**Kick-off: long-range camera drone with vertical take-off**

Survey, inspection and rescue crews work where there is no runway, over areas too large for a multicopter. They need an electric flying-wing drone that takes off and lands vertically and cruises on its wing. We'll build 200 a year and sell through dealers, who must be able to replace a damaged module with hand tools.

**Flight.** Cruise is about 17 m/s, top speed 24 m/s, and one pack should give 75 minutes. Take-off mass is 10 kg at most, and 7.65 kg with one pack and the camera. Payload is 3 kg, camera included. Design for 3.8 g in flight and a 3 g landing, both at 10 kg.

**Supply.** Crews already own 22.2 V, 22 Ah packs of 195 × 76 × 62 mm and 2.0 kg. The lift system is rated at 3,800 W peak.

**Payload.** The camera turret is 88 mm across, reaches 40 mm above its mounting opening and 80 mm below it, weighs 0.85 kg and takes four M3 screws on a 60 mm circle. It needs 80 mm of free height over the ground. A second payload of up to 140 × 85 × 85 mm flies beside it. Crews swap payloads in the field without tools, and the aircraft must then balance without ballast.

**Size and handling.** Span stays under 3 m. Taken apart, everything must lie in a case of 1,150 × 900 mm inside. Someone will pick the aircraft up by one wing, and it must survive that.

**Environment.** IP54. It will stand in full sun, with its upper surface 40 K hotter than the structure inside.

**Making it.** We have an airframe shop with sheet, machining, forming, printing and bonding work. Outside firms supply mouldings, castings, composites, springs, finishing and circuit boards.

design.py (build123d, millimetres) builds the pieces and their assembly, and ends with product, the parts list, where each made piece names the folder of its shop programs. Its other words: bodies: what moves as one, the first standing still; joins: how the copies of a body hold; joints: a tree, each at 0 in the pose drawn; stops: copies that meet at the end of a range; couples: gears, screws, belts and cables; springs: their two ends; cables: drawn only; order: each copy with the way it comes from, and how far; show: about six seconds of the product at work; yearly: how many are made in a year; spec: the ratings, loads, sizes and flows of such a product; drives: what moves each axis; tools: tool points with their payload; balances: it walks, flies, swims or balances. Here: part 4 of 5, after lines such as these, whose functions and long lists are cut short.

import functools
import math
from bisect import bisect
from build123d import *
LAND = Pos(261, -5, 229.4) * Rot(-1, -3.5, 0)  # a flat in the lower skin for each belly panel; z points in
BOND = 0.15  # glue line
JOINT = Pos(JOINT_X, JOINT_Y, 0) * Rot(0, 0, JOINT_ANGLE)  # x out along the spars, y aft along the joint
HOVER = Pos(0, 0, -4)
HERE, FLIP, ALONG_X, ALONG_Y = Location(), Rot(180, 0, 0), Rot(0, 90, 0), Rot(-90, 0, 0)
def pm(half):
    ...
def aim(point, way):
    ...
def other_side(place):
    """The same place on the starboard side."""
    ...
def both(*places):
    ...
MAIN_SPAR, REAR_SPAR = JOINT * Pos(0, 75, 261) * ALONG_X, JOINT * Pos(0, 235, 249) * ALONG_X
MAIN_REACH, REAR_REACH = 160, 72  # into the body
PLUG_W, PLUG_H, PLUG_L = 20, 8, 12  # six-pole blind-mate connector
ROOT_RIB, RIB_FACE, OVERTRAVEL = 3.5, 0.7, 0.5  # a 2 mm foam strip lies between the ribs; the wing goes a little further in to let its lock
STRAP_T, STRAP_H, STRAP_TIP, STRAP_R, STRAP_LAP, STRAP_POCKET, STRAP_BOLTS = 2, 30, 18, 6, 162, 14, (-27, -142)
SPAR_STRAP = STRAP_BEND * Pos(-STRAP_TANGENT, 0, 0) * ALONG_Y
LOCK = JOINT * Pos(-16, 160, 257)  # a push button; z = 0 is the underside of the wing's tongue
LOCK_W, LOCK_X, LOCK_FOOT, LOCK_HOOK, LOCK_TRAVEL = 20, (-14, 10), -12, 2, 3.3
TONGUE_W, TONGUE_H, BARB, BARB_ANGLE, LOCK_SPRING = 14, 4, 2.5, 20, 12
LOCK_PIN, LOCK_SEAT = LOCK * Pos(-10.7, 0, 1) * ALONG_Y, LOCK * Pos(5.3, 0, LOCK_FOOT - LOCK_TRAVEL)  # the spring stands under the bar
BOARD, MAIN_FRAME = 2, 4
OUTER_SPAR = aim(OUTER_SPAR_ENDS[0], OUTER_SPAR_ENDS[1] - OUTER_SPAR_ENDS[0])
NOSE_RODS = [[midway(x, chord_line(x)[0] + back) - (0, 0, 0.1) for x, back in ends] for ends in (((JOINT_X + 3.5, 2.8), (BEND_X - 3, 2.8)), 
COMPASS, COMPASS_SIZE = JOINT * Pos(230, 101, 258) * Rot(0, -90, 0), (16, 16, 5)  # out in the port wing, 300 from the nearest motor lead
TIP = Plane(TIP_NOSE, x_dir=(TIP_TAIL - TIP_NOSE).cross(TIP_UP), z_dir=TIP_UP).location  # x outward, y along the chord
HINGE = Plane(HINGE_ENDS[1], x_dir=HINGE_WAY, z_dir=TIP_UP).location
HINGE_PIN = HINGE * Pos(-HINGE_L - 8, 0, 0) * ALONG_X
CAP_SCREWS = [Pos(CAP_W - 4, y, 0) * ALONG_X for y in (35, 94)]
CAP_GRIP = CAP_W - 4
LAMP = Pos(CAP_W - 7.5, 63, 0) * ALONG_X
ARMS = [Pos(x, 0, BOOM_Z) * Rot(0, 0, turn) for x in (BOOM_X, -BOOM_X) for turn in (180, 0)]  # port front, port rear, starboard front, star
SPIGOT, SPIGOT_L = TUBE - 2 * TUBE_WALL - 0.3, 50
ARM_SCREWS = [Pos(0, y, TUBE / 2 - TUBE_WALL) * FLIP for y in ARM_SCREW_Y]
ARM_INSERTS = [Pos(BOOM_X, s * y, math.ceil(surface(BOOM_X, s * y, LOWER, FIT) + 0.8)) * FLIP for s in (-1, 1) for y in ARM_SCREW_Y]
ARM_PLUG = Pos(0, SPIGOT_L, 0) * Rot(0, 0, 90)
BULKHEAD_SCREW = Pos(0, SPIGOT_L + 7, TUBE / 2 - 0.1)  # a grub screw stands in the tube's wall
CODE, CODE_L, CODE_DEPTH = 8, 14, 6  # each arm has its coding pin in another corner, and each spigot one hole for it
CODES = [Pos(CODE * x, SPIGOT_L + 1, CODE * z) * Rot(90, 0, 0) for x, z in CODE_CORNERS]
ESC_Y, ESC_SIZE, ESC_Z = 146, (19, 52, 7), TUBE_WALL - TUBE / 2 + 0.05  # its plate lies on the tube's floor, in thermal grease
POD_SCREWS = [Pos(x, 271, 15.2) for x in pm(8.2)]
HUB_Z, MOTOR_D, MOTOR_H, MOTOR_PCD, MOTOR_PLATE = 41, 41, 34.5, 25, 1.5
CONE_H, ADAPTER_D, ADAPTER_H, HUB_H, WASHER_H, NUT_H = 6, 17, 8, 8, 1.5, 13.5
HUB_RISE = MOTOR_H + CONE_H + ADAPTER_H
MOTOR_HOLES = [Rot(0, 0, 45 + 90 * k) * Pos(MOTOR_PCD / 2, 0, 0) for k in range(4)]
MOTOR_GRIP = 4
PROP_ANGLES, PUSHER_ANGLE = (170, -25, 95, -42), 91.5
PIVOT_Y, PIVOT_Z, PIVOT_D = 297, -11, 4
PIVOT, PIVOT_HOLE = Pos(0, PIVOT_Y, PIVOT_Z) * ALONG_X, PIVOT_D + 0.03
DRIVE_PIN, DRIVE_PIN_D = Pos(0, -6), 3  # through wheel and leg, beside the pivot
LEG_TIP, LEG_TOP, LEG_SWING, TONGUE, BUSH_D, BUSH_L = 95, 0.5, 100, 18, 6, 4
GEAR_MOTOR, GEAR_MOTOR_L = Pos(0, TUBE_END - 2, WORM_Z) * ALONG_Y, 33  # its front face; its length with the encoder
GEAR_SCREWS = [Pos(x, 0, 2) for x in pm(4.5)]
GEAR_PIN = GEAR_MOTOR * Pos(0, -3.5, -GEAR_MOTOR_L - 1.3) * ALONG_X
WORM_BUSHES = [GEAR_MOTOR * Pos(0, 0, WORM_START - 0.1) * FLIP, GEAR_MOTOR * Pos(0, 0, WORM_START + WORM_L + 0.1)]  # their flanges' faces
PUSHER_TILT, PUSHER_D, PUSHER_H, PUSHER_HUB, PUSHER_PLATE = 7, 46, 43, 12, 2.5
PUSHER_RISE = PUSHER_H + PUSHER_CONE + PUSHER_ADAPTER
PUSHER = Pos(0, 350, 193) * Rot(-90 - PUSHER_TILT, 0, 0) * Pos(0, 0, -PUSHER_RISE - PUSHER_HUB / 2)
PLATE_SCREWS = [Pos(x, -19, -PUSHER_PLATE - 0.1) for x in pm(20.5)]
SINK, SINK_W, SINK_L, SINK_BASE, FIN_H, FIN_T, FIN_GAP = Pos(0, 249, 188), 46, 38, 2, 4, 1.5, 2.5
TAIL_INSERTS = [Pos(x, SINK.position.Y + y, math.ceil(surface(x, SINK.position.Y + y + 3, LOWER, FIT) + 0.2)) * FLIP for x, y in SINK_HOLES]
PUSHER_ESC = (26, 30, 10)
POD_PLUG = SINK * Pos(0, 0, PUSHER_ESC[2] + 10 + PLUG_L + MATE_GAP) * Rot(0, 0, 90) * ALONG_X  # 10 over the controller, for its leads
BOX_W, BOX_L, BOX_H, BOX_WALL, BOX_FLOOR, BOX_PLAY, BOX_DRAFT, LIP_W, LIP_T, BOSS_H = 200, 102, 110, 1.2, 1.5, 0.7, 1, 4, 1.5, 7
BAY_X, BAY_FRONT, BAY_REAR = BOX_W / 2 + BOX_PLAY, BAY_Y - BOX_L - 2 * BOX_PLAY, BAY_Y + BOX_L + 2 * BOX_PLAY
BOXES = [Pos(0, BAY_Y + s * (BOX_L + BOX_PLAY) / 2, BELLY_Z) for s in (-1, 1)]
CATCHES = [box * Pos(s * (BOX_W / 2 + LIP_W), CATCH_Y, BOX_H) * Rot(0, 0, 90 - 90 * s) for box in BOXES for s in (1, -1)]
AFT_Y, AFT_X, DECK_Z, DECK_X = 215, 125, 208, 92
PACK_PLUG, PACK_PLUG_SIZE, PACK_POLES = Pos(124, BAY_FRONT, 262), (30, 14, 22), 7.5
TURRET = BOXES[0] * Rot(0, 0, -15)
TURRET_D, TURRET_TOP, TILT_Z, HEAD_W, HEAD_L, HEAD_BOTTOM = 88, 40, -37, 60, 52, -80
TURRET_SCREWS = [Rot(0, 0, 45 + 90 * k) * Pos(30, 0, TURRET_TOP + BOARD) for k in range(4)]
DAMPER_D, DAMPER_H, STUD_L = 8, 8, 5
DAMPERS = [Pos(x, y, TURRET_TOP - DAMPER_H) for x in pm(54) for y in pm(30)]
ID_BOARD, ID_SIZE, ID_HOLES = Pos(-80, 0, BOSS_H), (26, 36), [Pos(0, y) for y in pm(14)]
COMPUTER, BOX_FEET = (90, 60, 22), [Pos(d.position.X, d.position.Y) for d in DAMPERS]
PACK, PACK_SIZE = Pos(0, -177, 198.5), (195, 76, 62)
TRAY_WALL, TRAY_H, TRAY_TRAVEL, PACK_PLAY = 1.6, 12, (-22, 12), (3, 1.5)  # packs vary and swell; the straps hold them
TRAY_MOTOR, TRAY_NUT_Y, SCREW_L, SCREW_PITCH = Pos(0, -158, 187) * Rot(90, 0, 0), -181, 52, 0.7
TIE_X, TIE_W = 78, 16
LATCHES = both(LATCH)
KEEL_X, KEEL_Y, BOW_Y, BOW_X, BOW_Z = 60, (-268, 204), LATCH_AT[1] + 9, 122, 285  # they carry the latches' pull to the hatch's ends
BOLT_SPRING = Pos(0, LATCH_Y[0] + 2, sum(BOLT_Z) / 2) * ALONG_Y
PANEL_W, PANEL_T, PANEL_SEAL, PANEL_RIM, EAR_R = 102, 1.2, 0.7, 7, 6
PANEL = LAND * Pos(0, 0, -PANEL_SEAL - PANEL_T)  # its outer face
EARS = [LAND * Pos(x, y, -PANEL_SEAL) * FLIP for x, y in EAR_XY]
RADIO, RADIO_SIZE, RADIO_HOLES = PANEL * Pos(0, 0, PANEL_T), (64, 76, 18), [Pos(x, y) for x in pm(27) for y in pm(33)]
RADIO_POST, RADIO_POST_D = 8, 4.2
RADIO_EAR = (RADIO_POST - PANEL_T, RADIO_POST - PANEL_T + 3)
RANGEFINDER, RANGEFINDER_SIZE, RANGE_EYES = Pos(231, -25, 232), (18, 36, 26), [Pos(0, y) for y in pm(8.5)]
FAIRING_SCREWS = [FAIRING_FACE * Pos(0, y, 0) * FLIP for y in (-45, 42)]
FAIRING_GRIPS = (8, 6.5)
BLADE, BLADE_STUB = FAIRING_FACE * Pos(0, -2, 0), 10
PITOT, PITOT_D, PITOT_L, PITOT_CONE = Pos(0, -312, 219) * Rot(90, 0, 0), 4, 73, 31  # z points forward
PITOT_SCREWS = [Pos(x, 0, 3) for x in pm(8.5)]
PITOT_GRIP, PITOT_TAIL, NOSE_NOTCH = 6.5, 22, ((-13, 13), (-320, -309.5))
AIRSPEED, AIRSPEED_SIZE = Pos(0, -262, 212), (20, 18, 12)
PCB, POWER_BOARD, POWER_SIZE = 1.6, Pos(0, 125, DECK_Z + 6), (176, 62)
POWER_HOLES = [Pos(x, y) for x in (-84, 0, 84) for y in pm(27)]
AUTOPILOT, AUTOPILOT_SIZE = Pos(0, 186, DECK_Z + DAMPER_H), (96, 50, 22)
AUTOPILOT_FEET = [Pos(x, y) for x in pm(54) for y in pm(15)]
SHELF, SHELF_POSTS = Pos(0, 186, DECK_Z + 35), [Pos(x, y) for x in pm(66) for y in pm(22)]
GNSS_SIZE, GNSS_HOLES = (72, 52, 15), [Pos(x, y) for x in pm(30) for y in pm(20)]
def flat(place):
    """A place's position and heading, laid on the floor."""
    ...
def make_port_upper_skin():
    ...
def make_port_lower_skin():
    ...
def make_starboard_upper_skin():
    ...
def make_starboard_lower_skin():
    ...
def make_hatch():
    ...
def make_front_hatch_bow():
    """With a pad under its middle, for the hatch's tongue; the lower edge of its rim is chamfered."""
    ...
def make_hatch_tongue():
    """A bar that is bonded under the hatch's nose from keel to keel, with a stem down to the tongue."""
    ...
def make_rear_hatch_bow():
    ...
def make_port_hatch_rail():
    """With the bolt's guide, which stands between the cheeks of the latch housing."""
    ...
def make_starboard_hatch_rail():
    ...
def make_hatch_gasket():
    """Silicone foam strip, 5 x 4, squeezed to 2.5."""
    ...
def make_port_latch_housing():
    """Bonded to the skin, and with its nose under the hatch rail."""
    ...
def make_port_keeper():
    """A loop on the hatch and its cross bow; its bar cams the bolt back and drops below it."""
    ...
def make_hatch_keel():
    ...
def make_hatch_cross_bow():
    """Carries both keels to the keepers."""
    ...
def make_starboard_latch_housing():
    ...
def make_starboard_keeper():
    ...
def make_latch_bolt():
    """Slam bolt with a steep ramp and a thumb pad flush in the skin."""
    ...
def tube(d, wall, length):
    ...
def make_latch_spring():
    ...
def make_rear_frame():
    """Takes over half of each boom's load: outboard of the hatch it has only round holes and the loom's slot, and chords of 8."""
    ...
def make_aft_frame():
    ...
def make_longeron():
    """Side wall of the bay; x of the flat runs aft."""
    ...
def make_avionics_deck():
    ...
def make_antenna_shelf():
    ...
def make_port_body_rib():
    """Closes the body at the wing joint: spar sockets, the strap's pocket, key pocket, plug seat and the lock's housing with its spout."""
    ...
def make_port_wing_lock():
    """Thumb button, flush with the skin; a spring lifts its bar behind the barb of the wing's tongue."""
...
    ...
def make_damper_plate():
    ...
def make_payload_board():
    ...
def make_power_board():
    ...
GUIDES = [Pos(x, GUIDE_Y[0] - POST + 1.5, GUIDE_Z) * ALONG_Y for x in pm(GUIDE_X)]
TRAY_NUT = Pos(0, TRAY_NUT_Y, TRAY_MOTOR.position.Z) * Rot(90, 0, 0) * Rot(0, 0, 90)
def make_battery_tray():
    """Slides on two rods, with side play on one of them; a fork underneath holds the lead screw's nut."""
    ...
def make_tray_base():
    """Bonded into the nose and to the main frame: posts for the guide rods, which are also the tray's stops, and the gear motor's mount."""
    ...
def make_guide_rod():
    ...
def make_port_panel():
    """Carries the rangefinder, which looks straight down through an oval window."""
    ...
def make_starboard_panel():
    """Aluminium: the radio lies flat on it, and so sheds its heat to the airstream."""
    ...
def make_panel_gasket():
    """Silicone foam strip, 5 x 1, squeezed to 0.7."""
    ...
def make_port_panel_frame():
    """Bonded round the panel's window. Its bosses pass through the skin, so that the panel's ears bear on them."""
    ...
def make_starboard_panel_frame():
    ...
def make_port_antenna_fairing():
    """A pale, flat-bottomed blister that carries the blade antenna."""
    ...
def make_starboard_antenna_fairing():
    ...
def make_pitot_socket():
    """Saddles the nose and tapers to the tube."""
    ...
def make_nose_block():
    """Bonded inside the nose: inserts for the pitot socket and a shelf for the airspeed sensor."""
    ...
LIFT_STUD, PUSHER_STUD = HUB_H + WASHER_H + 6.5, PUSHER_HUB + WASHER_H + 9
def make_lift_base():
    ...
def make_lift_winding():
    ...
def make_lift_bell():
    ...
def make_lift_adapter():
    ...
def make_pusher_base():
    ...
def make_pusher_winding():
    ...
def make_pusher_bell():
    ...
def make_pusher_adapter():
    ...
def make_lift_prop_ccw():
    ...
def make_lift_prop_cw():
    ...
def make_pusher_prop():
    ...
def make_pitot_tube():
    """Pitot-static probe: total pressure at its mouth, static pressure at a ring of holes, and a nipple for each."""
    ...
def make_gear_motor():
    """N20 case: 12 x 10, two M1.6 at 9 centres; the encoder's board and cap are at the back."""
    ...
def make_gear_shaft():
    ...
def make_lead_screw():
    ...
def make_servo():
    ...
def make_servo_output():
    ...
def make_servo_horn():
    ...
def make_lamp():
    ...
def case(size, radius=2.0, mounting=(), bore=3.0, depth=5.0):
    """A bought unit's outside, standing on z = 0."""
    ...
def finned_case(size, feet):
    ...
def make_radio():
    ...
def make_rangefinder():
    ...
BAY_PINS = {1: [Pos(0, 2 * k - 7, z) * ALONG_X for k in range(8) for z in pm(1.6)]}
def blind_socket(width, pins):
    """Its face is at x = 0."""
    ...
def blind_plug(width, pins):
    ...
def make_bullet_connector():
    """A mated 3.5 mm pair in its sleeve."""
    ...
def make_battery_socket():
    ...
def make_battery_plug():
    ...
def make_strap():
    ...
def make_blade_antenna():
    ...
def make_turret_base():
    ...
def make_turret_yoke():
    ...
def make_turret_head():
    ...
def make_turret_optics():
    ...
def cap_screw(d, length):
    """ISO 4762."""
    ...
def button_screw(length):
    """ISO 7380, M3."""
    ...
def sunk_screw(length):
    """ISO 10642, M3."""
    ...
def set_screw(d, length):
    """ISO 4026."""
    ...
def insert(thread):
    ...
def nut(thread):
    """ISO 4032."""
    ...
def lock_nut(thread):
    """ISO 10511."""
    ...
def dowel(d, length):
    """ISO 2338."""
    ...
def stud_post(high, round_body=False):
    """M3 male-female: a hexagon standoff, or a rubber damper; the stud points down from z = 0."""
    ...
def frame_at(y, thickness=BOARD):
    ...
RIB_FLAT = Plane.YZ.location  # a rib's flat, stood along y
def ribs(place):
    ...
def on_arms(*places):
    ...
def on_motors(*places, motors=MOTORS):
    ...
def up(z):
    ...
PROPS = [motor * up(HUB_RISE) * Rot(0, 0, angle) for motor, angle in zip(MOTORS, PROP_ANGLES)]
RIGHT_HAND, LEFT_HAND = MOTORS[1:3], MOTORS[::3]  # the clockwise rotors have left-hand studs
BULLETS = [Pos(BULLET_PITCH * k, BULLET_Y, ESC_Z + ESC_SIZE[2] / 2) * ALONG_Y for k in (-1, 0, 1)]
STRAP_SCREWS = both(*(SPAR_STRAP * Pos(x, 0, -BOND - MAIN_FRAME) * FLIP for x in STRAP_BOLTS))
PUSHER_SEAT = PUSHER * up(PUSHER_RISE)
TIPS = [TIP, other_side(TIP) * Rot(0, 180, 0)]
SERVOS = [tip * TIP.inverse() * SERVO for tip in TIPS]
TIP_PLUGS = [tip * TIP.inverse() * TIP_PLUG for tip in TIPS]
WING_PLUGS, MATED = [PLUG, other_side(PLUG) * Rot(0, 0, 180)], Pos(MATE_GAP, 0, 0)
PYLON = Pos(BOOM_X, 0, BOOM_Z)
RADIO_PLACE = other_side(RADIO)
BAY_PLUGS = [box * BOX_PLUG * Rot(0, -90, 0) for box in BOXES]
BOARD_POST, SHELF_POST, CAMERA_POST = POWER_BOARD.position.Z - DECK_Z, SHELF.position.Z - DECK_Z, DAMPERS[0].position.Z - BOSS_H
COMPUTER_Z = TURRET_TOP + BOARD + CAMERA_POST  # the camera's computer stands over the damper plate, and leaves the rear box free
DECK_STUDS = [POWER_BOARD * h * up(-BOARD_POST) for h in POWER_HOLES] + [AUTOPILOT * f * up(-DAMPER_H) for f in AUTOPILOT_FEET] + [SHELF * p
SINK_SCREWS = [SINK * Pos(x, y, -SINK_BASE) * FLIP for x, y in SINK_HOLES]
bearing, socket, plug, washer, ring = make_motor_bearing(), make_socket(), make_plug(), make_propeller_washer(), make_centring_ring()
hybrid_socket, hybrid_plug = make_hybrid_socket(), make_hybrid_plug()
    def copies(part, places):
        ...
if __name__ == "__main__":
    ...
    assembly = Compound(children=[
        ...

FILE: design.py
        HOVER * frame_at(BAY_REAR) * make_rear_frame(),  # Rear frame-1
        HOVER * frame_at(AFT_Y) * make_aft_frame(),  # Aft frame-1
        *copies(make_longeron(), ribs(Pos(BAY_X, 0, 0))),  # Longeron
        HOVER * make_front_hatch_bow(),  # Front hatch bow-1
        HOVER * make_rear_hatch_bow(),  # Rear hatch bow-1
        HOVER * make_port_hatch_rail(),  # Port hatch rail-1
        HOVER * make_starboard_hatch_rail(),  # Starboard hatch rail-1
        HOVER * make_hatch_gasket(),  # Hatch gasket-1
        HOVER * make_hatch(),  # Hatch-1
        HOVER * make_hatch_core(),  # Hatch core-1
        HOVER * make_hatch_tongue(),  # Hatch tongue-1
        *copies(make_hatch_keel(), ribs(Pos(KEEL_X, 0))),  # Hatch keel
        HOVER * frame_at(BOW_Y) * make_hatch_cross_bow(),  # Hatch cross bow-1
        HOVER * LATCHES[0] * make_port_keeper(),  # Port keeper-1
        HOVER * LATCHES[1] * make_starboard_keeper(),  # Starboard keeper-1
        HOVER * LATCHES[0] * make_port_latch_housing(),  # Port latch housing-1
        HOVER * LATCHES[1] * make_starboard_latch_housing(),  # Starboard latch housing-1
        *copies(make_latch_bolt(), LATCHES),  # Latch bolt
        *copies(make_latch_spring(), [latch * BOLT_SPRING for latch in LATCHES]),  # Latch spring

        HOVER * JOINT * make_port_body_rib(),  # Port body rib-1
        HOVER * other_side(JOINT) * make_starboard_body_rib(),  # Starboard body rib-1
        HOVER * make_port_boom_rib(),  # Port boom rib-1
        HOVER * make_starboard_boom_rib(),  # Starboard boom rib-1
        *copies(make_spar_strap(), [SPAR_STRAP, other_side(SPAR_STRAP) * Rot(0, 0, 180)]),  # Spar strap
        *copies(tube(7, 1.9, 0.5), STRAP_SCREWS),  # Strap washer
        *copies(cap_screw(3, 12), [s * up(0.5) for s in STRAP_SCREWS]),  # Strap screw
        *copies(lock_nut(3), [s * FLIP * up(MAIN_FRAME + BOND + STRAP_T) for s in STRAP_SCREWS]),  # Strap nut
        *copies(make_main_socket(), both(MAIN_SPAR * up(-MAIN_REACH))),  # Main socket
        *copies(make_rear_socket(), both(REAR_SPAR * up(-REAR_REACH))),  # Rear socket
        HOVER * LOCK * make_port_wing_lock(),  # Port wing lock-1
        HOVER * other_side(LOCK) * make_starboard_wing_lock(),  # Starboard wing lock-1
        *copies(dowel(3, 24), both(LOCK_PIN * up(-12))),  # Lock pin
        *copies(make_lock_spring(), both(LOCK_SEAT)),  # Lock spring
        *copies(socket, WING_PLUGS),  # Wing socket

        HOVER * make_port_lower_skin(),  # Port lower skin-1
        HOVER * make_port_upper_skin(),  # Port upper skin-1
        HOVER * make_starboard_lower_skin(),  # Starboard lower skin-1
        HOVER * make_starboard_upper_skin(),  # Starboard upper skin-1
        HOVER * JOINT * make_port_root_rib(),  # Port root rib-1
        HOVER * other_side(JOINT) * make_starboard_root_rib(),  # Starboard root rib-1
        *copies(plug, [p * Pos(OVERTRAVEL, 0, 0) for p in WING_PLUGS]),  # Wing plug
        *copies(make_root_gasket(), [joint * Pos(-RIB_FACE, 0, 0) * RIB_FLAT for joint in both(JOINT)]),  # Root gasket
        *copies(make_main_spar(), both(MAIN_SPAR * up(MAIN_START))),  # Main spar
        *copies(make_rear_spar(), both(REAR_SPAR * up(REAR_START))),  # Rear spar
        *copies(make_main_spar_nose(), both(MAIN_SPAR * up(MAIN_START))),  # Main spar nose
        *copies(make_rear_spar_nose(), both(REAR_SPAR * up(REAR_START))),  # Rear spar nose
        *copies(make_outer_spar(), both(OUTER_SPAR)),  # Outer spar
        HOVER * make_port_inner_core(),  # Port inner core-1
        HOVER * make_starboard_inner_core(),  # Starboard inner core-1
        HOVER * make_port_outer_core(),  # Port outer core-1
        HOVER * make_starboard_outer_core(),  # Starboard outer core-1
        *copies(nose_rod(0), both(aim(NOSE_RODS[0][0], NOSE_RODS[0][1] - NOSE_RODS[0][0]))),  # Inner nose rod
        *copies(nose_rod(1), both(aim(NOSE_RODS[1][0], NOSE_RODS[1][1] - NOSE_RODS[1][0]))),  # Outer nose rod
        HOVER * COMPASS * case(COMPASS_SIZE),  # Compass-1
        HOVER * make_port_bend_rib(),  # Port bend rib-1
        HOVER * make_starboard_bend_rib(),  # Starboard bend rib-1
        HOVER * make_port_tip_frame(),  # Port tip frame-1
        HOVER * make_starboard_tip_frame(),  # Starboard tip frame-1
        *copies(dowel(2, 16), both(HINGE_PIN)),  # Elevon pin
        HOVER * HINGE * make_port_elevon(),  # Port elevon-1

        HOVER * other_side(HINGE) * make_starboard_elevon(),  # Starboard elevon-1
        *copies(make_tip_cap(), TIPS),  # Tip cap
        *copies(make_servo(), SERVOS),  # Servo
        *copies(make_servo_output(), SERVOS),  # Servo output
        *copies(make_servo_horn(), [tip * TIP.inverse() * HINGE for tip in TIPS]),  # Servo horn
        *copies(socket, TIP_PLUGS),  # Tip socket
        *copies(plug, [p * MATED for p in TIP_PLUGS]),  # Tip plug
        *copies(make_lamp(), [tip * LAMP for tip in TIPS]),  # Tip lamp
        *copies(insert(3), [tip * s * up(-CAP_GRIP - 0.1) for tip in TIPS for s in CAP_SCREWS]),  # Tip insert
        *copies(cap_screw(3, 30), [tip * s for tip in TIPS for s in CAP_SCREWS]),  # Tip screw

        HOVER * PYLON * make_port_pylon_nose(),  # Port pylon nose-1
        HOVER * PYLON * make_port_pylon_saddle(),  # Port pylon saddle-1
        HOVER * other_side(PYLON) * make_starboard_pylon_nose(),  # Starboard pylon nose-1
        HOVER * other_side(PYLON) * make_starboard_pylon_saddle(),  # Starboard pylon saddle-1
        *copies(insert(4), both(*ARM_INSERTS)),  # Arm insert
        *copies(make_arm_tube(), ARMS),  # Arm tube
        *copies(hybrid_socket, on_arms(ARM_PLUG)),  # Arm socket
        *copies(hybrid_plug, on_arms(ARM_PLUG * MATED)),  # Arm plug
        *copies(make_arm_bulkhead(), ARMS),  # Arm bulkhead
        *copies(insert(3), on_arms(BULKHEAD_INSERT)),  # Bulkhead insert
        *copies(set_screw(3, 5), on_arms(BULKHEAD_SCREW)),  # Bulkhead screw
        *copies(dowel(3, CODE_L), [arm * code * up(-CODE_DEPTH) for arm, code in zip(ARMS, CODES)]),  # Coding pin
        *copies(cap_screw(4, 30), [arm * s for arm in ARMS[::2] for s in ARM_SCREWS]),  # Front arm screw
        *copies(cap_screw(4, 20), [arm * s for arm in ARMS[1::2] for s in ARM_SCREWS]),  # Rear arm screw
        *copies(case(ESC_SIZE), on_arms(Pos(0, ESC_Y + ESC_SIZE[1] / 2, ESC_Z))),  # Lift controller
        *copies(make_bullet_connector(), on_arms(*BULLETS)),  # Phase connector
        *copies(make_leg_cradle(), ARMS),  # Leg cradle
        *copies(insert(3), on_arms(*(Pos(s.position.X, s.position.Y, SPIGOT / 2) for s in POD_SCREWS))),  # Pod insert
        *copies(make_gear_motor(), on_arms(GEAR_MOTOR * Rot(0, 0, 90))),  # Leg motor
        *copies(dowel(2, 20), on_arms(GEAR_PIN * up(-10))),  # Leg motor pin
        *copies(make_gear_shaft(), on_arms(GEAR_MOTOR)),  # Leg motor shaft
        *copies(make_worm_bush(), on_arms(*WORM_BUSHES)),  # Worm bush
        *copies(make_worm(), on_arms(WORM)),  # Worm
        *copies(set_screw(2, 3), on_arms(WORM * WORM_SCREW)),  # Worm set screw
        *copies(make_worm_wheel(), on_arms(PIVOT)),  # Worm wheel
        *copies(make_leg(), ARMS),  # Leg
        *copies(tube(BUSH_D, (BUSH_D - PIVOT_D - 0.05) / 2, BUSH_L), on_arms(PIVOT * up(-TONGUE / 2), PIVOT * up(TONGUE / 2 - BUSH_L))),  # Leg bush
        *copies(dowel(PIVOT_D, 24), on_arms(PIVOT * up(-12))),  # Leg pin
        *copies(dowel(DRIVE_PIN_D, 16), on_arms(PIVOT * DRIVE_PIN * up(-8))),  # Drive pin
        *copies(make_front_pod(), ARMS[::2]),  # Front pod
        *copies(make_rear_pod(), ARMS[1::2]),  # Rear pod
        *copies(button_screw(8), on_arms(*POD_SCREWS)),  # Pod screw
        *copies(make_motor_plate(), on_motors(up(-MOTOR_PLATE))),  # Motor plate
        *copies(make_lift_base(), RIGHT_HAND),  # Lift motor base
        *copies(make_lift_winding(), RIGHT_HAND),  # Lift motor winding
        *copies(bearing, on_motors(up(2), up(MOTOR_H - 9), motors=RIGHT_HAND)),  # Lift motor bearing
        *copies(make_lift_bell(), RIGHT_HAND),  # Lift motor bell
        *copies(make_lift_adapter(), RIGHT_HAND),  # Lift motor adapter
        *copies(make_lift_base(), LEFT_HAND),  # Left-hand motor base
        *copies(make_lift_winding(), LEFT_HAND),  # Left-hand motor winding
        *copies(bearing, on_motors(up(2), up(MOTOR_H - 9), motors=LEFT_HAND)),  # Left-hand motor bearing
        *copies(make_lift_bell(), LEFT_HAND),  # Left-hand motor bell
        *copies(make_lift_adapter(), LEFT_HAND),  # Left-hand motor adapter
        *copies(button_screw(8), on_motors(*(h * up(-MOTOR_GRIP) * FLIP for h in MOTOR_HOLES))),  # Lift motor screw
        *copies(make_lift_prop_cw(), [PROPS[0], PROPS[3]]),  # Clockwise propeller
        *copies(make_lift_prop_ccw(), [PROPS[1], PROPS[2]]),  # Anticlockwise propeller
        *copies(ring, [*PROPS, PUSHER_SEAT]),  # Centring ring
        *copies(washer, [*(p * up(HUB_H) for p in PROPS), PUSHER_SEAT * up(PUSHER_HUB)]),  # Propeller washer
        *copies(make_left_hand_bullet_nut(), [p * up(HUB_H + WASHER_H) for p in (PROPS[0], PROPS[3])]),  # Left-hand bullet nut
        *copies(make_bullet_nut(), [p * up(HUB_H + WASHER_H) for p in (PROPS[1], PROPS[2])]),  # Bullet nut

        HOVER * make_tail_block(),  # Tail block-1
        *copies(insert(3), TAIL_INSERTS),  # Tail insert
        HOVER * make_pusher_pod(),  # Pusher pod-1
        HOVER * SINK * make_heat_sink(),  # Heat sink-1
        *copies(button_screw(20), SINK_SCREWS[::2]),  # Front sink screw
        *copies(button_screw(25), SINK_SCREWS[1::2]),  # Rear sink screw
        HOVER * SINK * up(0.05) * case(PUSHER_ESC),  # Pusher controller-1
        HOVER * POD_PLUG * hybrid_socket,  # Pod socket-1
        HOVER * POD_PLUG * MATED * hybrid_plug,  # Pod plug-1
        HOVER * PUSHER * up(-PUSHER_PLATE) * make_pusher_plate(),  # Pusher plate-1
        *copies(insert(3), [PUSHER * s for s in PLATE_SCREWS]),  # Plate insert
        *copies(cap_screw(3, 8), [PUSHER * flat(s) for s in PLATE_SCREWS]),  # Plate screw
        HOVER * PUSHER * make_pusher_base(),  # Pusher motor base-1
        HOVER * PUSHER * make_pusher_winding(),  # Pusher motor winding-1
        *copies(bearing, [PUSHER * up(2), PUSHER * up(PUSHER_H - 9)]),  # Pusher motor bearing
        HOVER * PUSHER * make_pusher_bell(),  # Pusher motor bell-1
        HOVER * PUSHER * make_pusher_adapter(),  # Pusher motor adapter-1
        *copies(cap_screw(3, 6), [PUSHER * h * up(-PUSHER_PLATE) * FLIP for h in MOTOR_HOLES]),  # Pusher motor screw
        HOVER * PUSHER_SEAT * Rot(0, 0, PUSHER_ANGLE) * make_pusher_prop(),  # Pusher propeller-1
        HOVER * PUSHER_SEAT * up(PUSHER_HUB + WASHER_H) * lock_nut(6),  # Pusher nut-1

        HOVER * make_tray_base(),  # Tray base-1
        *copies(make_guide_rod(), GUIDES),  # Guide rod
        HOVER * TRAY_MOTOR * make_gear_motor(),  # Tray motor-1
        *copies(cap_screw(1.6, 4), [TRAY_MOTOR * s for s in GEAR_SCREWS]),  # Tray motor screw
        HOVER * TRAY_MOTOR * make_lead_screw(),  # Tray lead screw-1
        HOVER * TRAY_NUT * nut(4),  # Tray nut-1
        HOVER * make_battery_tray(),  # Battery tray-1
        HOVER * PACK * case(PACK_SIZE, 4),  # Battery-1
        *copies(make_strap(), [PACK * Pos(x, 0) for x in pm(TIE_X)]),  # Battery strap
        HOVER * PACK_PLUG * make_battery_socket(),  # Battery socket-1
        HOVER * PACK_PLUG * make_battery_plug(),  # Battery plug-1

        HOVER * BOXES[0] * make_camera_box(),  # Camera box-1
        HOVER * BOXES[1] * make_payload_box(),  # Payload box-1
        *copies(make_box_catch(), CATCHES),  # Box catch
        *copies(make_box_seal(), [BOXES[0], BOXES[1] * Rot(0, 0, 180)]),  # Box seal
        HOVER * BOXES[0] * make_turret_boot(),  # Turret boot-1
        *copies(blind_socket(PLUG_W, BAY_PINS), BAY_PLUGS),  # Bay socket
        *copies(blind_plug(PLUG_W, BAY_PINS), BAY_PLUGS),  # Box plug
        *copies(make_payload_board(), [box * ID_BOARD for box in BOXES]),  # Payload board
        *copies(insert(3), [box * p for box in BOXES for p in [ID_BOARD * h for h in ID_HOLES] + [f * up(BOSS_H) for f in BOX_FEET]]),  # Box insert
        *copies(button_screw(6), [box * ID_BOARD * h * up(PCB) for box in BOXES for h in ID_HOLES]),  # Payload board screw
        HOVER * BOXES[0] * up(COMPUTER_Z) * finned_case(COMPUTER, BOX_FEET),  # Camera computer-1
        *copies(button_screw(6), [BOXES[0] * f * up(COMPUTER_Z + 2) for f in BOX_FEET]),  # Computer screw
        *copies(stud_post(CAMERA_POST), [BOXES[0] * f * up(z) for z in (BOSS_H, TURRET_TOP + BOARD) for f in BOX_FEET]),  # Camera standoff
        *copies(stud_post(DAMPER_H, True), [BOXES[0] * d for d in DAMPERS] + DECK_STUDS[6:10]),  # Damper
        HOVER * BOXES[0] * up(TURRET_TOP) * make_damper_plate(),  # Damper plate-1
        *copies(button_screw(6), [TURRET * s for s in TURRET_SCREWS]),  # Camera screw
        HOVER * TURRET * make_turret_base(),  # Turret base-1
        HOVER * TURRET * make_turret_yoke(),  # Turret yoke-1
        HOVER * TURRET * make_turret_head(),  # Turret head-1
        HOVER * TURRET * make_turret_optics(),  # Turret optics-1

        HOVER * up(DECK_Z - BOARD) * make_avionics_deck(),  # Avionics deck-1
        *copies(stud_post(BOARD_POST), DECK_STUDS[:6]),  # Board standoff
        *copies(stud_post(SHELF_POST), DECK_STUDS[10:]),  # Shelf standoff
        *copies(nut(3), [s * up(-BOARD) * FLIP for s in DECK_STUDS]),  # Deck nut
        HOVER * POWER_BOARD * make_power_board(),  # Power board-1
        HOVER * AUTOPILOT * finned_case(AUTOPILOT_SIZE, AUTOPILOT_FEET),  # Autopilot-1
        HOVER * SHELF * make_antenna_shelf(),  # Antenna shelf-1
        HOVER * SHELF * up(BOARD) * case(GNSS_SIZE, 8, GNSS_HOLES),  # Satellite antenna-1
        *copies(button_screw(6), [POWER_BOARD * h * up(PCB) for h in POWER_HOLES] + [AUTOPILOT * f * up(2) for f in AUTOPILOT_FEET]),  # Avionics screw
        *copies(button_screw(6), [SHELF * h * FLIP for h in GNSS_HOLES] + [SHELF * p * up(BOARD) for p in SHELF_POSTS]),  # Shelf screw

        HOVER * make_port_panel_frame(),  # Port panel frame-1
        HOVER * make_starboard_panel_frame(),  # Starboard panel frame-1
        HOVER * make_port_panel(),  # Port panel-1
        HOVER * other_side(PANEL) * make_starboard_panel(),  # Starboard panel-1
        *copies(make_panel_gasket(), both(PANEL * up(PANEL_T))),  # Panel gasket
        *copies(insert(3), both(*EARS)),  # Panel insert
        *copies(button_screw(8), both(*(ear * up(PANEL_T) for ear in EARS))),  # Panel screw
        HOVER * RANGEFINDER * make_rangefinder(),  # Rangefinder-1
        HOVER * RADIO_PLACE * make_radio(),  # Radio-1
        *copies(tube(RADIO_POST_D, 0.6, RADIO_POST), [other_side(PANEL) * h for h in RADIO_HOLES]),  # Radio standoff
        *copies(button_screw(8), [RADIO_PLACE * h * up(RADIO_EAR[1]) for h in RADIO_HOLES]),  # Radio screw
        HOVER * make_port_antenna_fairing(),  # Port antenna fairing-1
        HOVER * make_starboard_antenna_fairing(),  # Starboard antenna fairing-1
        *copies(make_blade_antenna(), both(BLADE)),  # Blade antenna
        *copies(insert(3), both(*(s * up(-grip) for s, grip in zip(FAIRING_SCREWS, FAIRING_GRIPS)))),  # Fairing insert
        *copies(sunk_screw(12), both(*FAIRING_SCREWS)),  # Fairing screw
        HOVER * make_nose_block(),  # Nose block-1
        *copies(insert(3), [PITOT * s * up(-PITOT_GRIP) for s in PITOT_SCREWS]),  # Nose insert
        HOVER * AIRSPEED * case(AIRSPEED_SIZE),  # Airspeed sensor-1
        HOVER * PITOT * make_pitot_socket(),  # Pitot socket-1
        HOVER * PITOT * make_pitot_tube(),  # Pitot tube-1
        *copies(cap_screw(3, 12), [PITOT * s for s in PITOT_SCREWS]),  # Pitot screw
    ])


# ================ The product ================
PALE, NYLON, DARK, BLACK, ANODISED = "#c9c7be paint", "#515357 plastic", "#454645 plastic", "#1c1c1e plastic", "black anodised"
SIDES = ("Port", "Starboard")
CORNERS = ("port front", "port rear", "starboard front", "starboard rear")


def made(material, finish, *names):
    return {name: {"folder": name.lower().replace(" ", "_").replace("-", "_"), "material": material, "finish": finish} for name in names}


def handed(*names):
    return [f"{side} {name}" for name in names for side in SIDES]


def standard(what, *names, finish="stainless steel"):
    return {name: {"bought": what, "finish": finish} for name in names}


def unit(what, finish, grams, material="plastic", **more):
    return {"bought": what, "finish": finish, "material": material, "grams": grams, **more}


def local(place):
    return [round(c, 3) for c in place.position]


def xyz(place):
    return local(HOVER * place)


def way(place, axis="z", sign=1):
    return [round(sign * c, 5) for c in getattr(place, axis + "_axis").direction]


def thread(d, pitch, place, z0, z1, male=False):
    return {"male": male, "d": d, "pitch": pitch, "from": local(place * up(z0)), "to": local(place * up(z1))}


def post_threads(high):
    return [thread(3, 0.5, HERE, 0, -STUD_L, True), thread(3, 0.5, HERE, high, high - 5)]


LIFT_MOTOR = "brushless outrunner motor, can 41 x 34.5, 620 rpm/V, 22.2 V 950 W peak, adapter with {} M6 stud"
PUSHER_MOTOR = "brushless outrunner motor, can 46 x 43, 380 rpm/V, 22.2 V 900 W peak, with an index sensor, M6 adapter"
LEG_MOTOR = "N20 gear motor 12 V 1.5 W, 150:1, with encoder, 25 mm shaft with a flat"
TRAY_DRIVE = "N20 gear motor 12 V 1.5 W, 100:1, with encoder and M4 lead screw"
SERVO_UNIT = "8 mm wing servo 6 V 3 W, steel gears, 0.5 N m"
CAMERA = "camera turret with a direct-drive motor on each of two axes, 12 V 15 W, 40x zoom and thermal channels"
BLIND_MATE, PACK_PAIR = "six-pole blind-mate connector 10 A", "QS8-S anti-spark connector, 150 A steady, 300 A peak"
BAY_PAIR = "sixteen-pole blind-mate connector 3 A, for supply, I2C and two Ethernet links"
HYBRID = "blind-mate connector with two 60 A poles and six signal poles"
MOTOR_THREADS = [thread(3, 0.5, h, 0, 5) for h in MOTOR_HOLES]
GEAR_THREADS = [thread(1.6, 0.35, s, -2, -5) for s in GEAR_SCREWS]


def lift_motor(name, hand):
    what = LIFT_MOTOR.format(f"a {hand}-hand")
    return {f"{name} base": unit(what, "aluminium", 18, "aluminium", threads=MOTOR_THREADS),
            f"{name} winding": unit(what, "copper", 68, "copper"),
            f"{name} bearing": unit(what, "steel", 2, "steel"),
            f"{name} bell": unit(what, "aluminium", 49, "aluminium"),
            f"{name} adapter": unit(what, ANODISED, 6, "aluminium", threads=[thread(6, 1, up(HUB_RISE), 0, LIFT_STUD, True) | {"hand": hand}])}


pieces = {
    **made("ASA", PALE, "Lower body skin", "Upper body skin", "Hatch", *handed("lower skin", "upper skin")),
    **made("plywood", "black paint", "Main frame", "Rear frame", "Aft frame", "Longeron", "Avionics deck", "Antenna shelf", "Damper plate", "Hatch keel", "Hatch cross bow"),
    **made("foam", "white foam", "Nose core", "Tail core", "Hatch core", *handed(*(f"{k} core" for k in ("inner", "outer", "front", "root", "rear", "upper", "lower")))),  # rigid polyurethane
    **made("PA12", NYLON, "Front hatch bow", "Rear hatch bow", "Latch bolt", "Box catch", "Tip cap", "Arm bulkhead", "Leg cradle", "Leg", "Front pod", "Rear pod",
           "Tail block", "Pusher pod", "Tray base", "Battery tray", "Nose block", "Pitot socket", "Hatch tongue", "Main spar nose", "Rear spar nose", "Port panel",
           *handed("hatch rail", "latch housing", "keeper", "body rib", "boom rib", "wing lock", "root rib", "bend rib", "tip frame", "pylon nose", "pylon saddle", "panel frame")),
    **made("PA12", DARK, *handed("elevon")),
    **made("PA6", "#6a6a66 plastic", "Camera box", "Payload box"),
    **made("PA12", PALE, *handed("antenna fairing")),
    **made("aluminium 6061-T6", ANODISED, "Arm tube", "Heat sink", "Bullet nut", "Left-hand bullet nut", "Propeller washer"),
    **made("aluminium 6061-T6", "aluminium", "Motor plate", "Pusher plate", "Centring ring", "Spar strap"),
    **made("aluminium 6061-T6", "#515357 paint", "Starboard panel"),
    **made("stainless steel 303", "stainless steel", "Worm"),
    **made("aluminium 7075-T6", ANODISED, "Worm wheel"),
    **made("stainless steel 304", "stainless steel", "Latch spring", "Lock spring"),
    **made("FR4", "green", "Power board", "Payload board"),
    "Hatch gasket": unit("soft silicone foam strip 5 x 4, self-adhesive", "black rubber", 7, "foam"),
    "Root gasket": unit("soft silicone foam strip 3 x 2, self-adhesive", "black rubber", 1, "foam"),
    "Panel gasket": unit("soft silicone foam strip 5 x 1, self-adhesive", "black rubber", 0.5, "foam"),
    "Box seal": unit("soft silicone foam strip 6 x 4, self-adhesive", "black rubber", 3.5, "foam"),
    "Turret boot": unit("silicone boot for an 84 mm turret base", "black rubber", 5, "silicone"),
    "Inner nose rod": unit("carbon tube 4 x 3", BLACK, 4.3, "carbon fibre"),
    "Outer nose rod": unit("carbon tube 3 x 2", BLACK, 2.2, "carbon fibre"),
    "Main spar": unit("carbon tube 16 x 14", BLACK, 50, "carbon fibre"),
    "Rear spar": unit("carbon tube 8 x 6", BLACK, 10.5, "carbon fibre"),
    "Outer spar": unit("carbon tube 8 x 6", BLACK, 12, "carbon fibre"),
    "Main socket": unit("carbon tube 18 x 16, a sliding fit on 16", BLACK, 13, "carbon fibre"),
    "Rear socket": unit("rectangular carbon tube 12 x 10, wall 1, a sliding fit on 8", BLACK, 4.2, "carbon fibre"),
    "Wing socket": unit(BLIND_MATE + ", socket", "green plastic", 3),
    "Wing plug": unit(BLIND_MATE + ", plug", "green plastic", 3),
    "Bay socket": unit(BAY_PAIR + ", socket", "green plastic", 3),
    "Box plug": unit(BAY_PAIR + ", plug", "green plastic", 3),
    "Tip socket": unit(BLIND_MATE + ", socket", "green plastic", 3),
    "Tip plug": unit(BLIND_MATE + ", plug", "green plastic", 3),
    "Arm socket": unit(HYBRID + ", socket", "yellow plastic", 4),
    "Arm plug": unit(HYBRID + ", plug", "yellow plastic", 4),
    "Pod socket": unit(HYBRID + ", right-angle socket", "yellow plastic", 4),
    "Pod plug": unit(HYBRID + ", plug", "yellow plastic", 4),
    "Phase connector": unit("bullet connector 3.5 mm 60 A, a sleeved pair", "black rubber", 1.2, "brass"),
    "Servo horn": unit("aluminium servo horn, 16 mm arm, 4 mm spline", "aluminium", 0.7, "aluminium"),
    "Servo": unit(SERVO_UNIT, "#7a1f1f paint", 8.5, "aluminium"),
    "Servo output": unit(SERVO_UNIT, "steel", 0.5, "steel"),
    "Tip lamp": unit("LED navigation lamp 5 mm, 6 V 0.2 W, with resistor", "clear", 0.4),
    "Lift controller": unit("brushless speed controller 22.2 V 45 A, slim, potted", BLACK, 21),
    "Pusher controller": unit("brushless speed controller 22.2 V 50 A, reversing, with propeller parking, potted", BLACK, 22),
    "Leg motor": unit(LEG_MOTOR, "steel", 11, "steel", threads=GEAR_THREADS),
    "Leg motor shaft": unit(LEG_MOTOR, "steel", 1.3, "steel"),
    "Tray motor": unit(TRAY_DRIVE, "steel", 11, "steel", threads=GEAR_THREADS),
    "Tray lead screw": unit(TRAY_DRIVE, "steel", 6, "steel", threads=[thread(4, SCREW_PITCH, HERE, 3, SCREW_L, True)]),
    "Guide rod": unit("ground carbon rod 5", BLACK, 2.8, "carbon fibre"),
    "Leg bush": unit("plain bronze bush 4 x 6 x 4", "bronze", 0.5, "bronze"),
    "Worm bush": unit("flanged bronze bush 3 x 6 x 4, flange 8 x 1", "bronze", 0.8, "bronze"),
    **lift_motor("Lift motor", "right"), **lift_motor("Left-hand motor", "left"),
    "Pusher motor base": unit(PUSHER_MOTOR, "aluminium", 24, "aluminium", threads=MOTOR_THREADS),
    "Pusher motor winding": unit(PUSHER_MOTOR, "copper", 105, "copper"),
    "Pusher motor bearing": unit(PUSHER_MOTOR, "steel", 2, "steel"),
    "Pusher motor bell": unit(PUSHER_MOTOR, "aluminium", 67, "aluminium"),
    "Pusher motor adapter": unit(PUSHER_MOTOR, ANODISED, 5, "aluminium", threads=[thread(6, 1, up(PUSHER_RISE), 0, PUSHER_STUD, True)]),
    "Clockwise propeller": unit("carbon propeller 12 x 4.5 in, clockwise", BLACK, 16, "carbon fibre"),
    "Anticlockwise propeller": unit("carbon propeller 12 x 4.5 in, anticlockwise", BLACK, 16, "carbon fibre"),
    "Pusher propeller": unit("composite propeller 15 x 10 in", "#424447 plastic", 38, "PA6-GF30"),
    "Battery": unit("lithium-ion battery pack 6S 22.2 V 22 Ah, with protection and thermistor", "#2b2f36 plastic", 1985),
    "Battery strap": unit("hook-and-loop strap 16 mm", "black fabric", 4, "fabric", flexible=True),
    "Battery socket": unit(PACK_PAIR + ", male", "black plastic", 16),
    "Battery plug": unit(PACK_PAIR + ", female", "black plastic", 17),
    "Camera computer": unit("camera computer 12 V 8 W", ANODISED, 110, "aluminium"),
    "Turret base": unit(CAMERA, "#77787a paint", 200, "aluminium", threads=[thread(3, 0.5, s, -BOARD, -BOARD - 6) for s in TURRET_SCREWS]),
    "Turret yoke": unit(CAMERA, "#77787a paint", 170, "aluminium"),
    "Turret head": unit(CAMERA, "#85868a paint", 400, "aluminium"),
    "Turret optics": unit(CAMERA, "#0d0f18 paint", 80, "glass"),
    "Damper": unit("rubber damper 8 x 8, M3 male-female", "black rubber", 1.5, "steel", threads=post_threads(DAMPER_H)),
    "Board standoff": unit("hexagon standoff M3 x 6, male-female", "aluminium", 0.5, "aluminium", threads=post_threads(BOARD_POST)),
    "Shelf standoff": unit("hexagon standoff M3 x 35, male-female", "aluminium", 2.4, "aluminium", threads=post_threads(SHELF_POST)),
    "Camera standoff": unit("hexagon standoff M3 x 25, male-female", "aluminium", 1.8, "aluminium", threads=post_threads(CAMERA_POST)),
    "Autopilot": unit("flight controller with mission computer, inertial sensors and barometer, 5 V 10 W", "#30343a paint", 110, "aluminium"),
    "Satellite antenna": unit("four-element satellite antenna with receiver, 5 V 1.5 W", "white plastic", 70, threads=[thread(3, 0.5, h, 0, 5) for h in GNSS_HOLES]),
    "Radio": unit("2 x 2 data radio 2.2 to 2.5 GHz, 12 V 12 W", ANODISED, 110, "aluminium"),
    "Blade antenna": unit("blade antenna 2.4 GHz", BLACK, 5),
    "Rangefinder": unit("laser rangefinder 5 V 0.5 W", BLACK, 19),
    "Compass": unit("compass module 6 V 0.1 W, CAN bus", BLACK, 3),
    "Airspeed sensor": unit("differential airspeed sensor 5 V 0.1 W, two ports", BLACK, 5),
    "Pitot tube": unit("pitot-static probe 4 x 95, two nipples", "stainless steel", 5, "steel"),
    **standard("ISO2338 3x24", "Lock pin"), **standard("ISO2338 2x16", "Elevon pin"), **standard("ISO2338 4x24", "Leg pin"),
    **standard("ISO2338 3x16", "Drive pin"), **standard("ISO2338 3x14", "Coding pin"), **standard("ISO2338 2x20", "Leg motor pin"), **standard("STANDOFF M3x8", "Radio standoff"),
    **standard("INSERT M3x4", "Tip insert", "Pod insert", "Tail insert", "Box insert", "Panel insert", "Bulkhead insert", "Plate insert", "Fairing insert", "Nose insert", finish="brass"),
    **standard("INSERT M4x6", "Arm insert", finish="brass"),
    **standard("ISO4762 M3x30", "Tip screw", finish="blackened steel"), **standard("ISO4762 M4x30", "Front arm screw"), **standard("ISO4762 M4x20", "Rear arm screw"),
    **standard("ISO4762 M1.6x4", "Tray motor screw"), **standard("ISO4762 M3x6", "Pusher motor screw"), **standard("ISO4762 M3x8", "Plate screw"), **standard("ISO4762 M3x12", "Pitot screw", "Strap screw"),
    **standard("ISO4026 M2x3", "Worm set screw"), **standard("ISO4026 M3x5", "Bulkhead screw"), **standard("ISO7089 M3", "Strap washer"), **standard("ISO10511 M3", "Strap nut"),
    **standard("ISO7380 M3x6", "Payload board screw", "Camera screw", "Computer screw", "Avionics screw", "Shelf screw"),
    **standard("ISO7380 M3x8", "Pod screw", "Panel screw", "Radio screw", "Lift motor screw"),
    **standard("ISO7380 M3x20", "Front sink screw", finish="blackened steel"), **standard("ISO7380 M3x25", "Rear sink screw", finish="blackened steel"),
    **standard("ISO10642 M3x12", "Fairing screw"),
    **standard("ISO4032 M3", "Deck nut"), **standard("ISO4032 M4", "Tray nut", finish="brass"), **standard("ISO7040 M6", "Pusher nut"),
}

for name, hand in (("Bullet nut", "right"), ("Left-hand bullet nut", "left")):
    pieces[name]["threads"] = [thread(6, 1, HERE, 0, NUT_THREAD) | {"hand": hand}]
pieces["Worm"]["threads"] = [thread(2, 0.4, WORM_SCREW, -0.25, -2.5)]


def some(name, first, last=None):
    return [f"{name}-{k}" for k in range(first, (last or first) + 1)]


def nth(name, i, each=1):
    """The copies of a piece that belong to side or arm i."""
    return some(name, i * each + 1, (i + 1) * each)


def put(names, source=None, travel=40, **more):
    step = {"put": [names] if isinstance(names, str) else list(names)}
    return {**step, "from": source, "travel": travel, **more} if source else {**step, **more}


def group(name, *steps):
    return {"group": name, "steps": list(steps)}


def bonded(first, *others, how="glue"):
    return [[first, other, how] for other in others]


ABOVE, BELOW, AHEAD, ASTERN, PORT, STARBOARD = [0, 0, 1], [0, 0, -1], [0, -1, 0], [0, 1, 0], [1, 0, 0], [-1, 0, 0]
LOWER_SKIN, UPPER_SKIN = "Lower body skin-1", "Upper body skin-1"
bodies, joins, joints, stops, couples, springs, drives = {"airframe": []}, [], [], [], [], [], []
inside, outside, last = [], [], []  # steps before the body is closed, after it, and by the operator

# Frames and avionics
for frame in ("Main frame-1", "Rear frame-1", "Aft frame-1"):
    joins += bonded(frame, LOWER_SKIN, UPPER_SKIN)
for longeron in some("Longeron", 1, 2):
    joins += bonded(longeron, "Main frame-1", "Rear frame-1", LOWER_SKIN)
joins += bonded("Avionics deck-1", "Rear frame-1", "Aft frame-1") + bonded("Main frame-1", "Battery socket-1") + bonded("Longeron-2", *some("Bay socket", 1, 2))
LEDGES = ["Front hatch bow-1", "Rear hatch bow-1", "Port hatch rail-1", "Starboard hatch rail-1"]
# The body's skins close on a bead of adhesive, laid round the cores' edges, that is not drawn
# Each core is bonded with toughened epoxy, rolled on its ribs, while the skin lies in its vacuum cradle; 5 mm of each cross rib stay dry, so that the pockets breathe
BELLY_CORES, BACK_CORES, FULL_CORES = ([f"{name}-1" for name in names] for names in (["Nose core", "Tail core", *handed("lower core")], handed("upper core"), handed("front core", "root core", "rear core")))
joins += bonded(LOWER_SKIN, *BELLY_CORES, *FULL_CORES) + bonded(UPPER_SKIN, *BACK_CORES, *FULL_CORES)
joins += bonded(UPPER_SKIN, LOWER_SKIN, *LEDGES) + bonded("Aft frame-1", LEDGES[1]) + bonded("Hatch gasket-1", *LEDGES) + bonded("Longeron-1", "Box catch-1", "Box catch-3") + bonded("Longeron-2", "Box catch-2", "Box catch-4")
joins += bonded("Battery socket-1", "Battery plug-1", how="press")  # held by its sprung contacts, and pulled by hand
inside += [
    group("shelf", put("Antenna shelf-1"), put("Satellite antenna-1", ABOVE), put(some("Shelf screw", 1, 4), BELOW, 15)),
    group("avionics", put("Avionics deck-1"), put(some("Board standoff", 1, 6) + some("Damper", 5, 8) + some("Shelf standoff", 1, 4), ABOVE, 15), put(some("Deck nut", 1, 14), BELOW, 10),
          put(["Power board-1", "Autopilot-1"], ABOVE, 50), put(some("Avionics screw", 1, 10), ABOVE), put("@shelf", ABOVE), put(some("Shelf screw", 5, 8), ABOVE, 25)),
    group("frames", put("Rear frame-1"), put(some("Longeron", 1, 2), AHEAD), put("Main frame-1", AHEAD), put("@avionics", ASTERN), put("Aft frame-1", ASTERN),
          put("Battery socket-1", AHEAD), put([*some("Bay socket", 1, 2), "Box catch-2", "Box catch-4"], STARBOARD), put(["Box catch-1", "Box catch-3"], PORT)),
    put(LOWER_SKIN), put(BELLY_CORES, ABOVE, 100), put("@frames", ABOVE, 120)]

# Battery tray
bodies |= {"battery tray": ["Battery tray-1", "Tray nut-1", "Battery-1", *some("Battery strap", 1, 2)], "tray screw": ["Tray lead screw-1"]}
# The straps close by hook and loop; the motor turns the screw, which moves the tray
joins += bonded("Tray base-1", LOWER_SKIN, "Main frame-1", *some("Guide rod", 1, 2)) + bonded("Battery-1", *some("Battery strap", 1, 2), how="tie") + bonded("Battery tray-1", *some("Battery strap", 1, 2), how="tie")
joints += [{"name": "battery tray", "type": "slide", "on": "airframe", "moves": "battery tray", "at": xyz(PACK), "axis": ASTERN, "range": list(TRAY_TRAVEL)},
           {"name": "tray screw", "type": "hinge", "on": "airframe", "moves": "tray screw", "at": xyz(TRAY_MOTOR), "axis": ASTERN}]
couples += [{"follows": "tray screw", "drive": "battery tray", "ratio": -360 / SCREW_PITCH, "between": ["Tray lead screw-1", "Tray nut-1"]}]
stops += [{"joint": "battery tray", "at": end, "between": ["Battery tray-1", "Tray base-1"]} for end in TRAY_TRAVEL]
drives += [{"joint": "battery tray", "by": ["Tray motor-1", "Tray lead screw-1"], "rated": 40, "peak": 50, "speed": 3}]
inside += [group("tray", put("Tray base-1"), put(["Tray motor-1", "Tray lead screw-1"], ASTERN, 90), put(some("Tray motor screw", 1, 2), AHEAD, 15), put("Tray nut-1", AHEAD, 35),
                 put("Battery tray-1", ABOVE), put(some("Guide rod", 1, 2), ASTERN, 100)), put("@tray", ABOVE, 170)]

# Nose and tail
joins += bonded("Nose block-1", LOWER_SKIN, UPPER_SKIN, "Airspeed sensor-1") + bonded("Nose block-1", *some("Nose insert", 1, 2), how="press") + bonded("Pitot socket-1", "Pitot tube-1")
joins += bonded("Tail block-1", LOWER_SKIN, "Aft frame-1", "Pod socket-1") + bonded("Tail block-1", *some("Tail insert", 1, 4), how="press")
inside += [group("nose", put("Nose block-1"), put(some("Nose insert", 1, 2), AHEAD, 10), put("Airspeed sensor-1", ABOVE)), put("@nose", ABOVE, 130),
           group("tail", put("Tail block-1"), put(some("Tail insert", 1, 4), BELOW, 12), put("Pod socket-1", BELOW, 45)), put("@tail", ABOVE, 130)]
outside += [group("pitot", put("Pitot socket-1"), put("Pitot tube-1", ASTERN, 90)), put("@pitot", AHEAD), put(some("Pitot screw", 1, 2), AHEAD, 30)]

# Wing roots, wings, panels and pylons
for i, side in enumerate(SIDES):
    name, here = side.lower(), (lambda place: other_side(place)) if i else (lambda place: place)
    own = lambda piece: f"{side} {piece}-1"
    one = lambda piece: f"{piece}-{i + 1}"
    out, outer, hinge, sign = way(here(MAIN_SPAR)), way(here(OUTER_SPAR)), way(here(HINGE_PIN)), -1 if i else 1
    skins, cores = [own("lower skin"), own("upper skin")], [own("inner core"), own("outer core")]
    rods, noses = ([one(f"{k} {kind}") for k in kinds] for kind, kinds in (("nose rod", ("Inner", "Outer")), ("spar nose", ("Main", "Rear"))))
    compass, bolts = ["Compass-1"] * (1 - i), [nth(f"Strap {piece}", i, 2) for piece in ("washer", "screw", "nut")]
    bodies[f"{name} wing"] = [*skins, *cores, *rods, *noses, *compass, *map(own, ("root rib", "bend rib", "tip frame")), *nth("Tip insert", i, 2), *nth("Tip screw", i, 2),
                              *map(one, ("Wing plug", "Main spar", "Rear spar", "Outer spar", "Elevon pin", "Tip cap", "Servo", "Tip lamp", "Tip socket", "Tip plug", "Root gasket"))]
    bodies |= {f"{name} elevon": [own("elevon"), one("Servo horn"), one("Servo output")], f"{name} lock": [own("wing lock")]}
    for rib in (own("body rib"), own("boom rib")):
        joins += bonded(rib, LOWER_SKIN, UPPER_SKIN, one("Main socket"), one("Rear socket"))
    joins += bonded(one("Spar strap"), "Main frame-1", own("boom rib"), own("body rib"))
    joins += bonded(own("boom rib"), "Main frame-1", "Rear frame-1", own("body rib")) + bonded(own("boom rib"), *nth("Arm insert", i, 4), *nth("Fairing insert", i, 2), how="press")
    joins += bonded(own("body rib"), one("Wing socket"), one("Lock pin"))
    for member in (own("root rib"), *cores, own("bend rib"), own("tip frame")):
        joins += bonded(member, *skins)
    joins += bonded(*skins) + bonded(rods[0], *skins) + bonded(rods[1], *skins) + bonded(cores[0], *compass)
    joins += bonded(one("Main spar"), own("root rib"), cores[0], own("bend rib"), noses[0]) + bonded(one("Rear spar"), own("root rib"), cores[0], noses[1])
    joins += bonded(one("Outer spar"), own("bend rib"), cores[1], own("tip frame")) + bonded(own("root rib"), one("Wing plug"), one("Root gasket"))
    joins += bonded(one("Tip cap"), one("Servo"), one("Tip lamp"), one("Tip plug")) + bonded(own("elevon"), one("Servo horn"))
    joins += bonded(own("tip frame"), one("Elevon pin"), one("Tip socket")) + bonded(own("tip frame"), *nth("Tip insert", i, 2), how="press")
    joins += bonded(one("Servo horn"), one("Servo output"), how="press")  # a spline that pushes in, and is kept there by the cap's screws
    joins += bonded(LOWER_SKIN, own("panel frame"), own("pylon nose"), own("pylon saddle")) + bonded(own("panel frame"), *nth("Panel insert", i, 4), how="press")
    joins += bonded(own("antenna fairing"), one("Blade antenna")) + bonded(own("panel"), one("Panel gasket")) + bonded(own("pylon saddle"), *nth("Arm socket", i, 2))
    joints += [{"name": f"{name} lock", "type": "slide", "on": "airframe", "moves": f"{name} lock", "at": xyz(here(LOCK)), "axis": BELOW, "range": [0, LOCK_TRAVEL]},
               {"name": f"{name} wing", "type": "slide", "on": "airframe", "moves": f"{name} wing", "at": xyz(here(MAIN_SPAR)), "axis": out, "range": [-OVERTRAVEL, MAIN_REACH + 10], "comes_out": True,
                "after": {f"{name} lock": LOCK_TRAVEL}, "holds_by": [own("wing lock"), own("root rib")]},
               {"name": f"{name} elevon", "type": "hinge", "on": f"{name} wing", "moves": f"{name} elevon", "at": xyz(here(HINGE)), "axis": way(here(HINGE_PIN), "z", sign), "range": [-25, 25]}]
    stops += [{"joint": f"{name} lock", "at": 0, "between": [own("wing lock"), one("Lock pin")]}, {"joint": f"{name} lock", "at": LOCK_TRAVEL, "between": [own("wing lock"), own("body rib")]},
              {"joint": f"{name} wing", "at": -OVERTRAVEL, "between": [one("Wing plug"), one("Wing socket")]}]
    seat = here(LOCK_SEAT)
    springs += [{"copy": one("Lock spring"), "from": ["airframe", xyz(seat)], "to": [f"{name} lock", xyz(seat * up(LOCK_SPRING))]}]
    drives += [{"joint": f"{name} elevon", "by": [one("Servo"), one("Servo output")], "rated": 0.25, "peak": 0.5, "speed": 400}]
    ears = [here(ear) for ear in EARS]
    inside += [group(f"{name} root", put(own("boom rib")), put(nth("Arm insert", i, 4), BELOW, 15), put(nth("Fairing insert", i, 2), way(FAIRING_SCREWS[0]), 12),
                     put(one("Spar strap"), way(here(MAIN_SPAR), "z", -1), 170), put([one("Main socket"), one("Rear socket")], out), put(own("body rib"), out), put(one("Wing socket"), out, 20),
                     put(one("Lock spring"), ABOVE), put(own("wing lock"), ABOVE), put(one("Lock pin"), way(here(LOCK), "y"), 26)),
               group(f"{name} panel frame", put(own("panel frame")), *(put(n, way(ear), 10) for n, ear in zip(nth("Panel insert", i, 4), ears))),
               put([f"@{name} root"], ABOVE, 100), put(bolts[0], AHEAD, 10), put(bolts[1], AHEAD, 20), put(bolts[2], ASTERN, 8), put([f"@{name} panel frame"], way(here(LAND)), 100)]
    on_panel = [put("Rangefinder-1", ABOVE)] if i == 0 else [put(names, way(RADIO_PLACE)) for names in (some("Radio standoff", 1, 4), "Radio-1", some("Radio screw", 1, 4))]
    outside += [group(f"{name} panel", put(own("panel")), put(one("Panel gasket"), way(here(LAND))), *on_panel), put(f"@{name} panel", BELOW, 70), *(put(n, way(ear), 15) for n, ear in zip(nth("Panel screw", i, 4), ears)),
                group(f"{name} antenna", put(own("antenna fairing")), put(one("Blade antenna"), way(BLADE, "z", -1), 20)), put(f"@{name} antenna", BELOW),
                put(nth("Fairing screw", i, 2), way(FAIRING_SCREWS[0]), 20), put(own("pylon nose"), BELOW),
                group(f"{name} saddle", put(own("pylon saddle")), *(put(n, end, 20) for n, end in zip(nth("Arm socket", i, 2), (AHEAD, ASTERN)))), put(f"@{name} saddle", BELOW)]
    last += [group(f"{name} tip frame", put(own("tip frame")), put(nth("Tip insert", i, 2), way(TIPS[i], "x"), 10), put([one("Elevon pin"), one("Tip socket")], hinge, 20)),
             group(f"{name} elevon", put(own("elevon")), put(one("Servo horn"), hinge, 15)),
             group(f"{name} tip", put(one("Tip cap")), put([one("Servo"), one("Servo output")], way(SERVOS[i], "x", -1), 30), put(one("Tip lamp"), way(TIPS[i], "x", -1), 35),
                   put(one("Tip plug"), way(SERVOS[i], "x", -1), 20)),
             group(f"{name} wing", put(own("root rib")), put([one("Root gasket"), one("Wing plug")], way(here(MAIN_SPAR), "z", -1)), put([one("Main spar"), one("Rear spar")], out, 180),
                   put(noses, way(here(MAIN_SPAR), "z", -1), 15), put(own("bend rib"), out), put(one("Outer spar"), outer), put(f"@{name} tip frame", outer),
                   put(cores, ABOVE, 70), *(put(n, BELOW) for n in compass), put(skins[0], BELOW, 80), put(rods, ABOVE), put(skins[1], ABOVE, 80), put(f"@{name} elevon", hinge, 330), put(f"@{name} tip", hinge, 25),
                   put(nth("Tip screw", i, 2), way(TIPS[i], "x"))),
             put(f"@{name} wing", out, MAIN_REACH + 10, aside={own("wing lock"): [0, 0, -LOCK_TRAVEL]})]
joins += bonded("Port panel-1", "Rangefinder-1") + bonded("Starboard panel-1", *some("Radio standoff", 1, 4), how="press")

# Lift arms: diagonal rotors turn the same way, and each nut tightens against its rotor
ARM_PROPS = [("Clockwise propeller-1", "Left-hand bullet nut-1"), ("Anticlockwise propeller-1", "Bullet nut-1"), ("Anticlockwise propeller-2", "Bullet nut-2"), ("Clockwise propeller-2", "Left-hand bullet nut-2")]
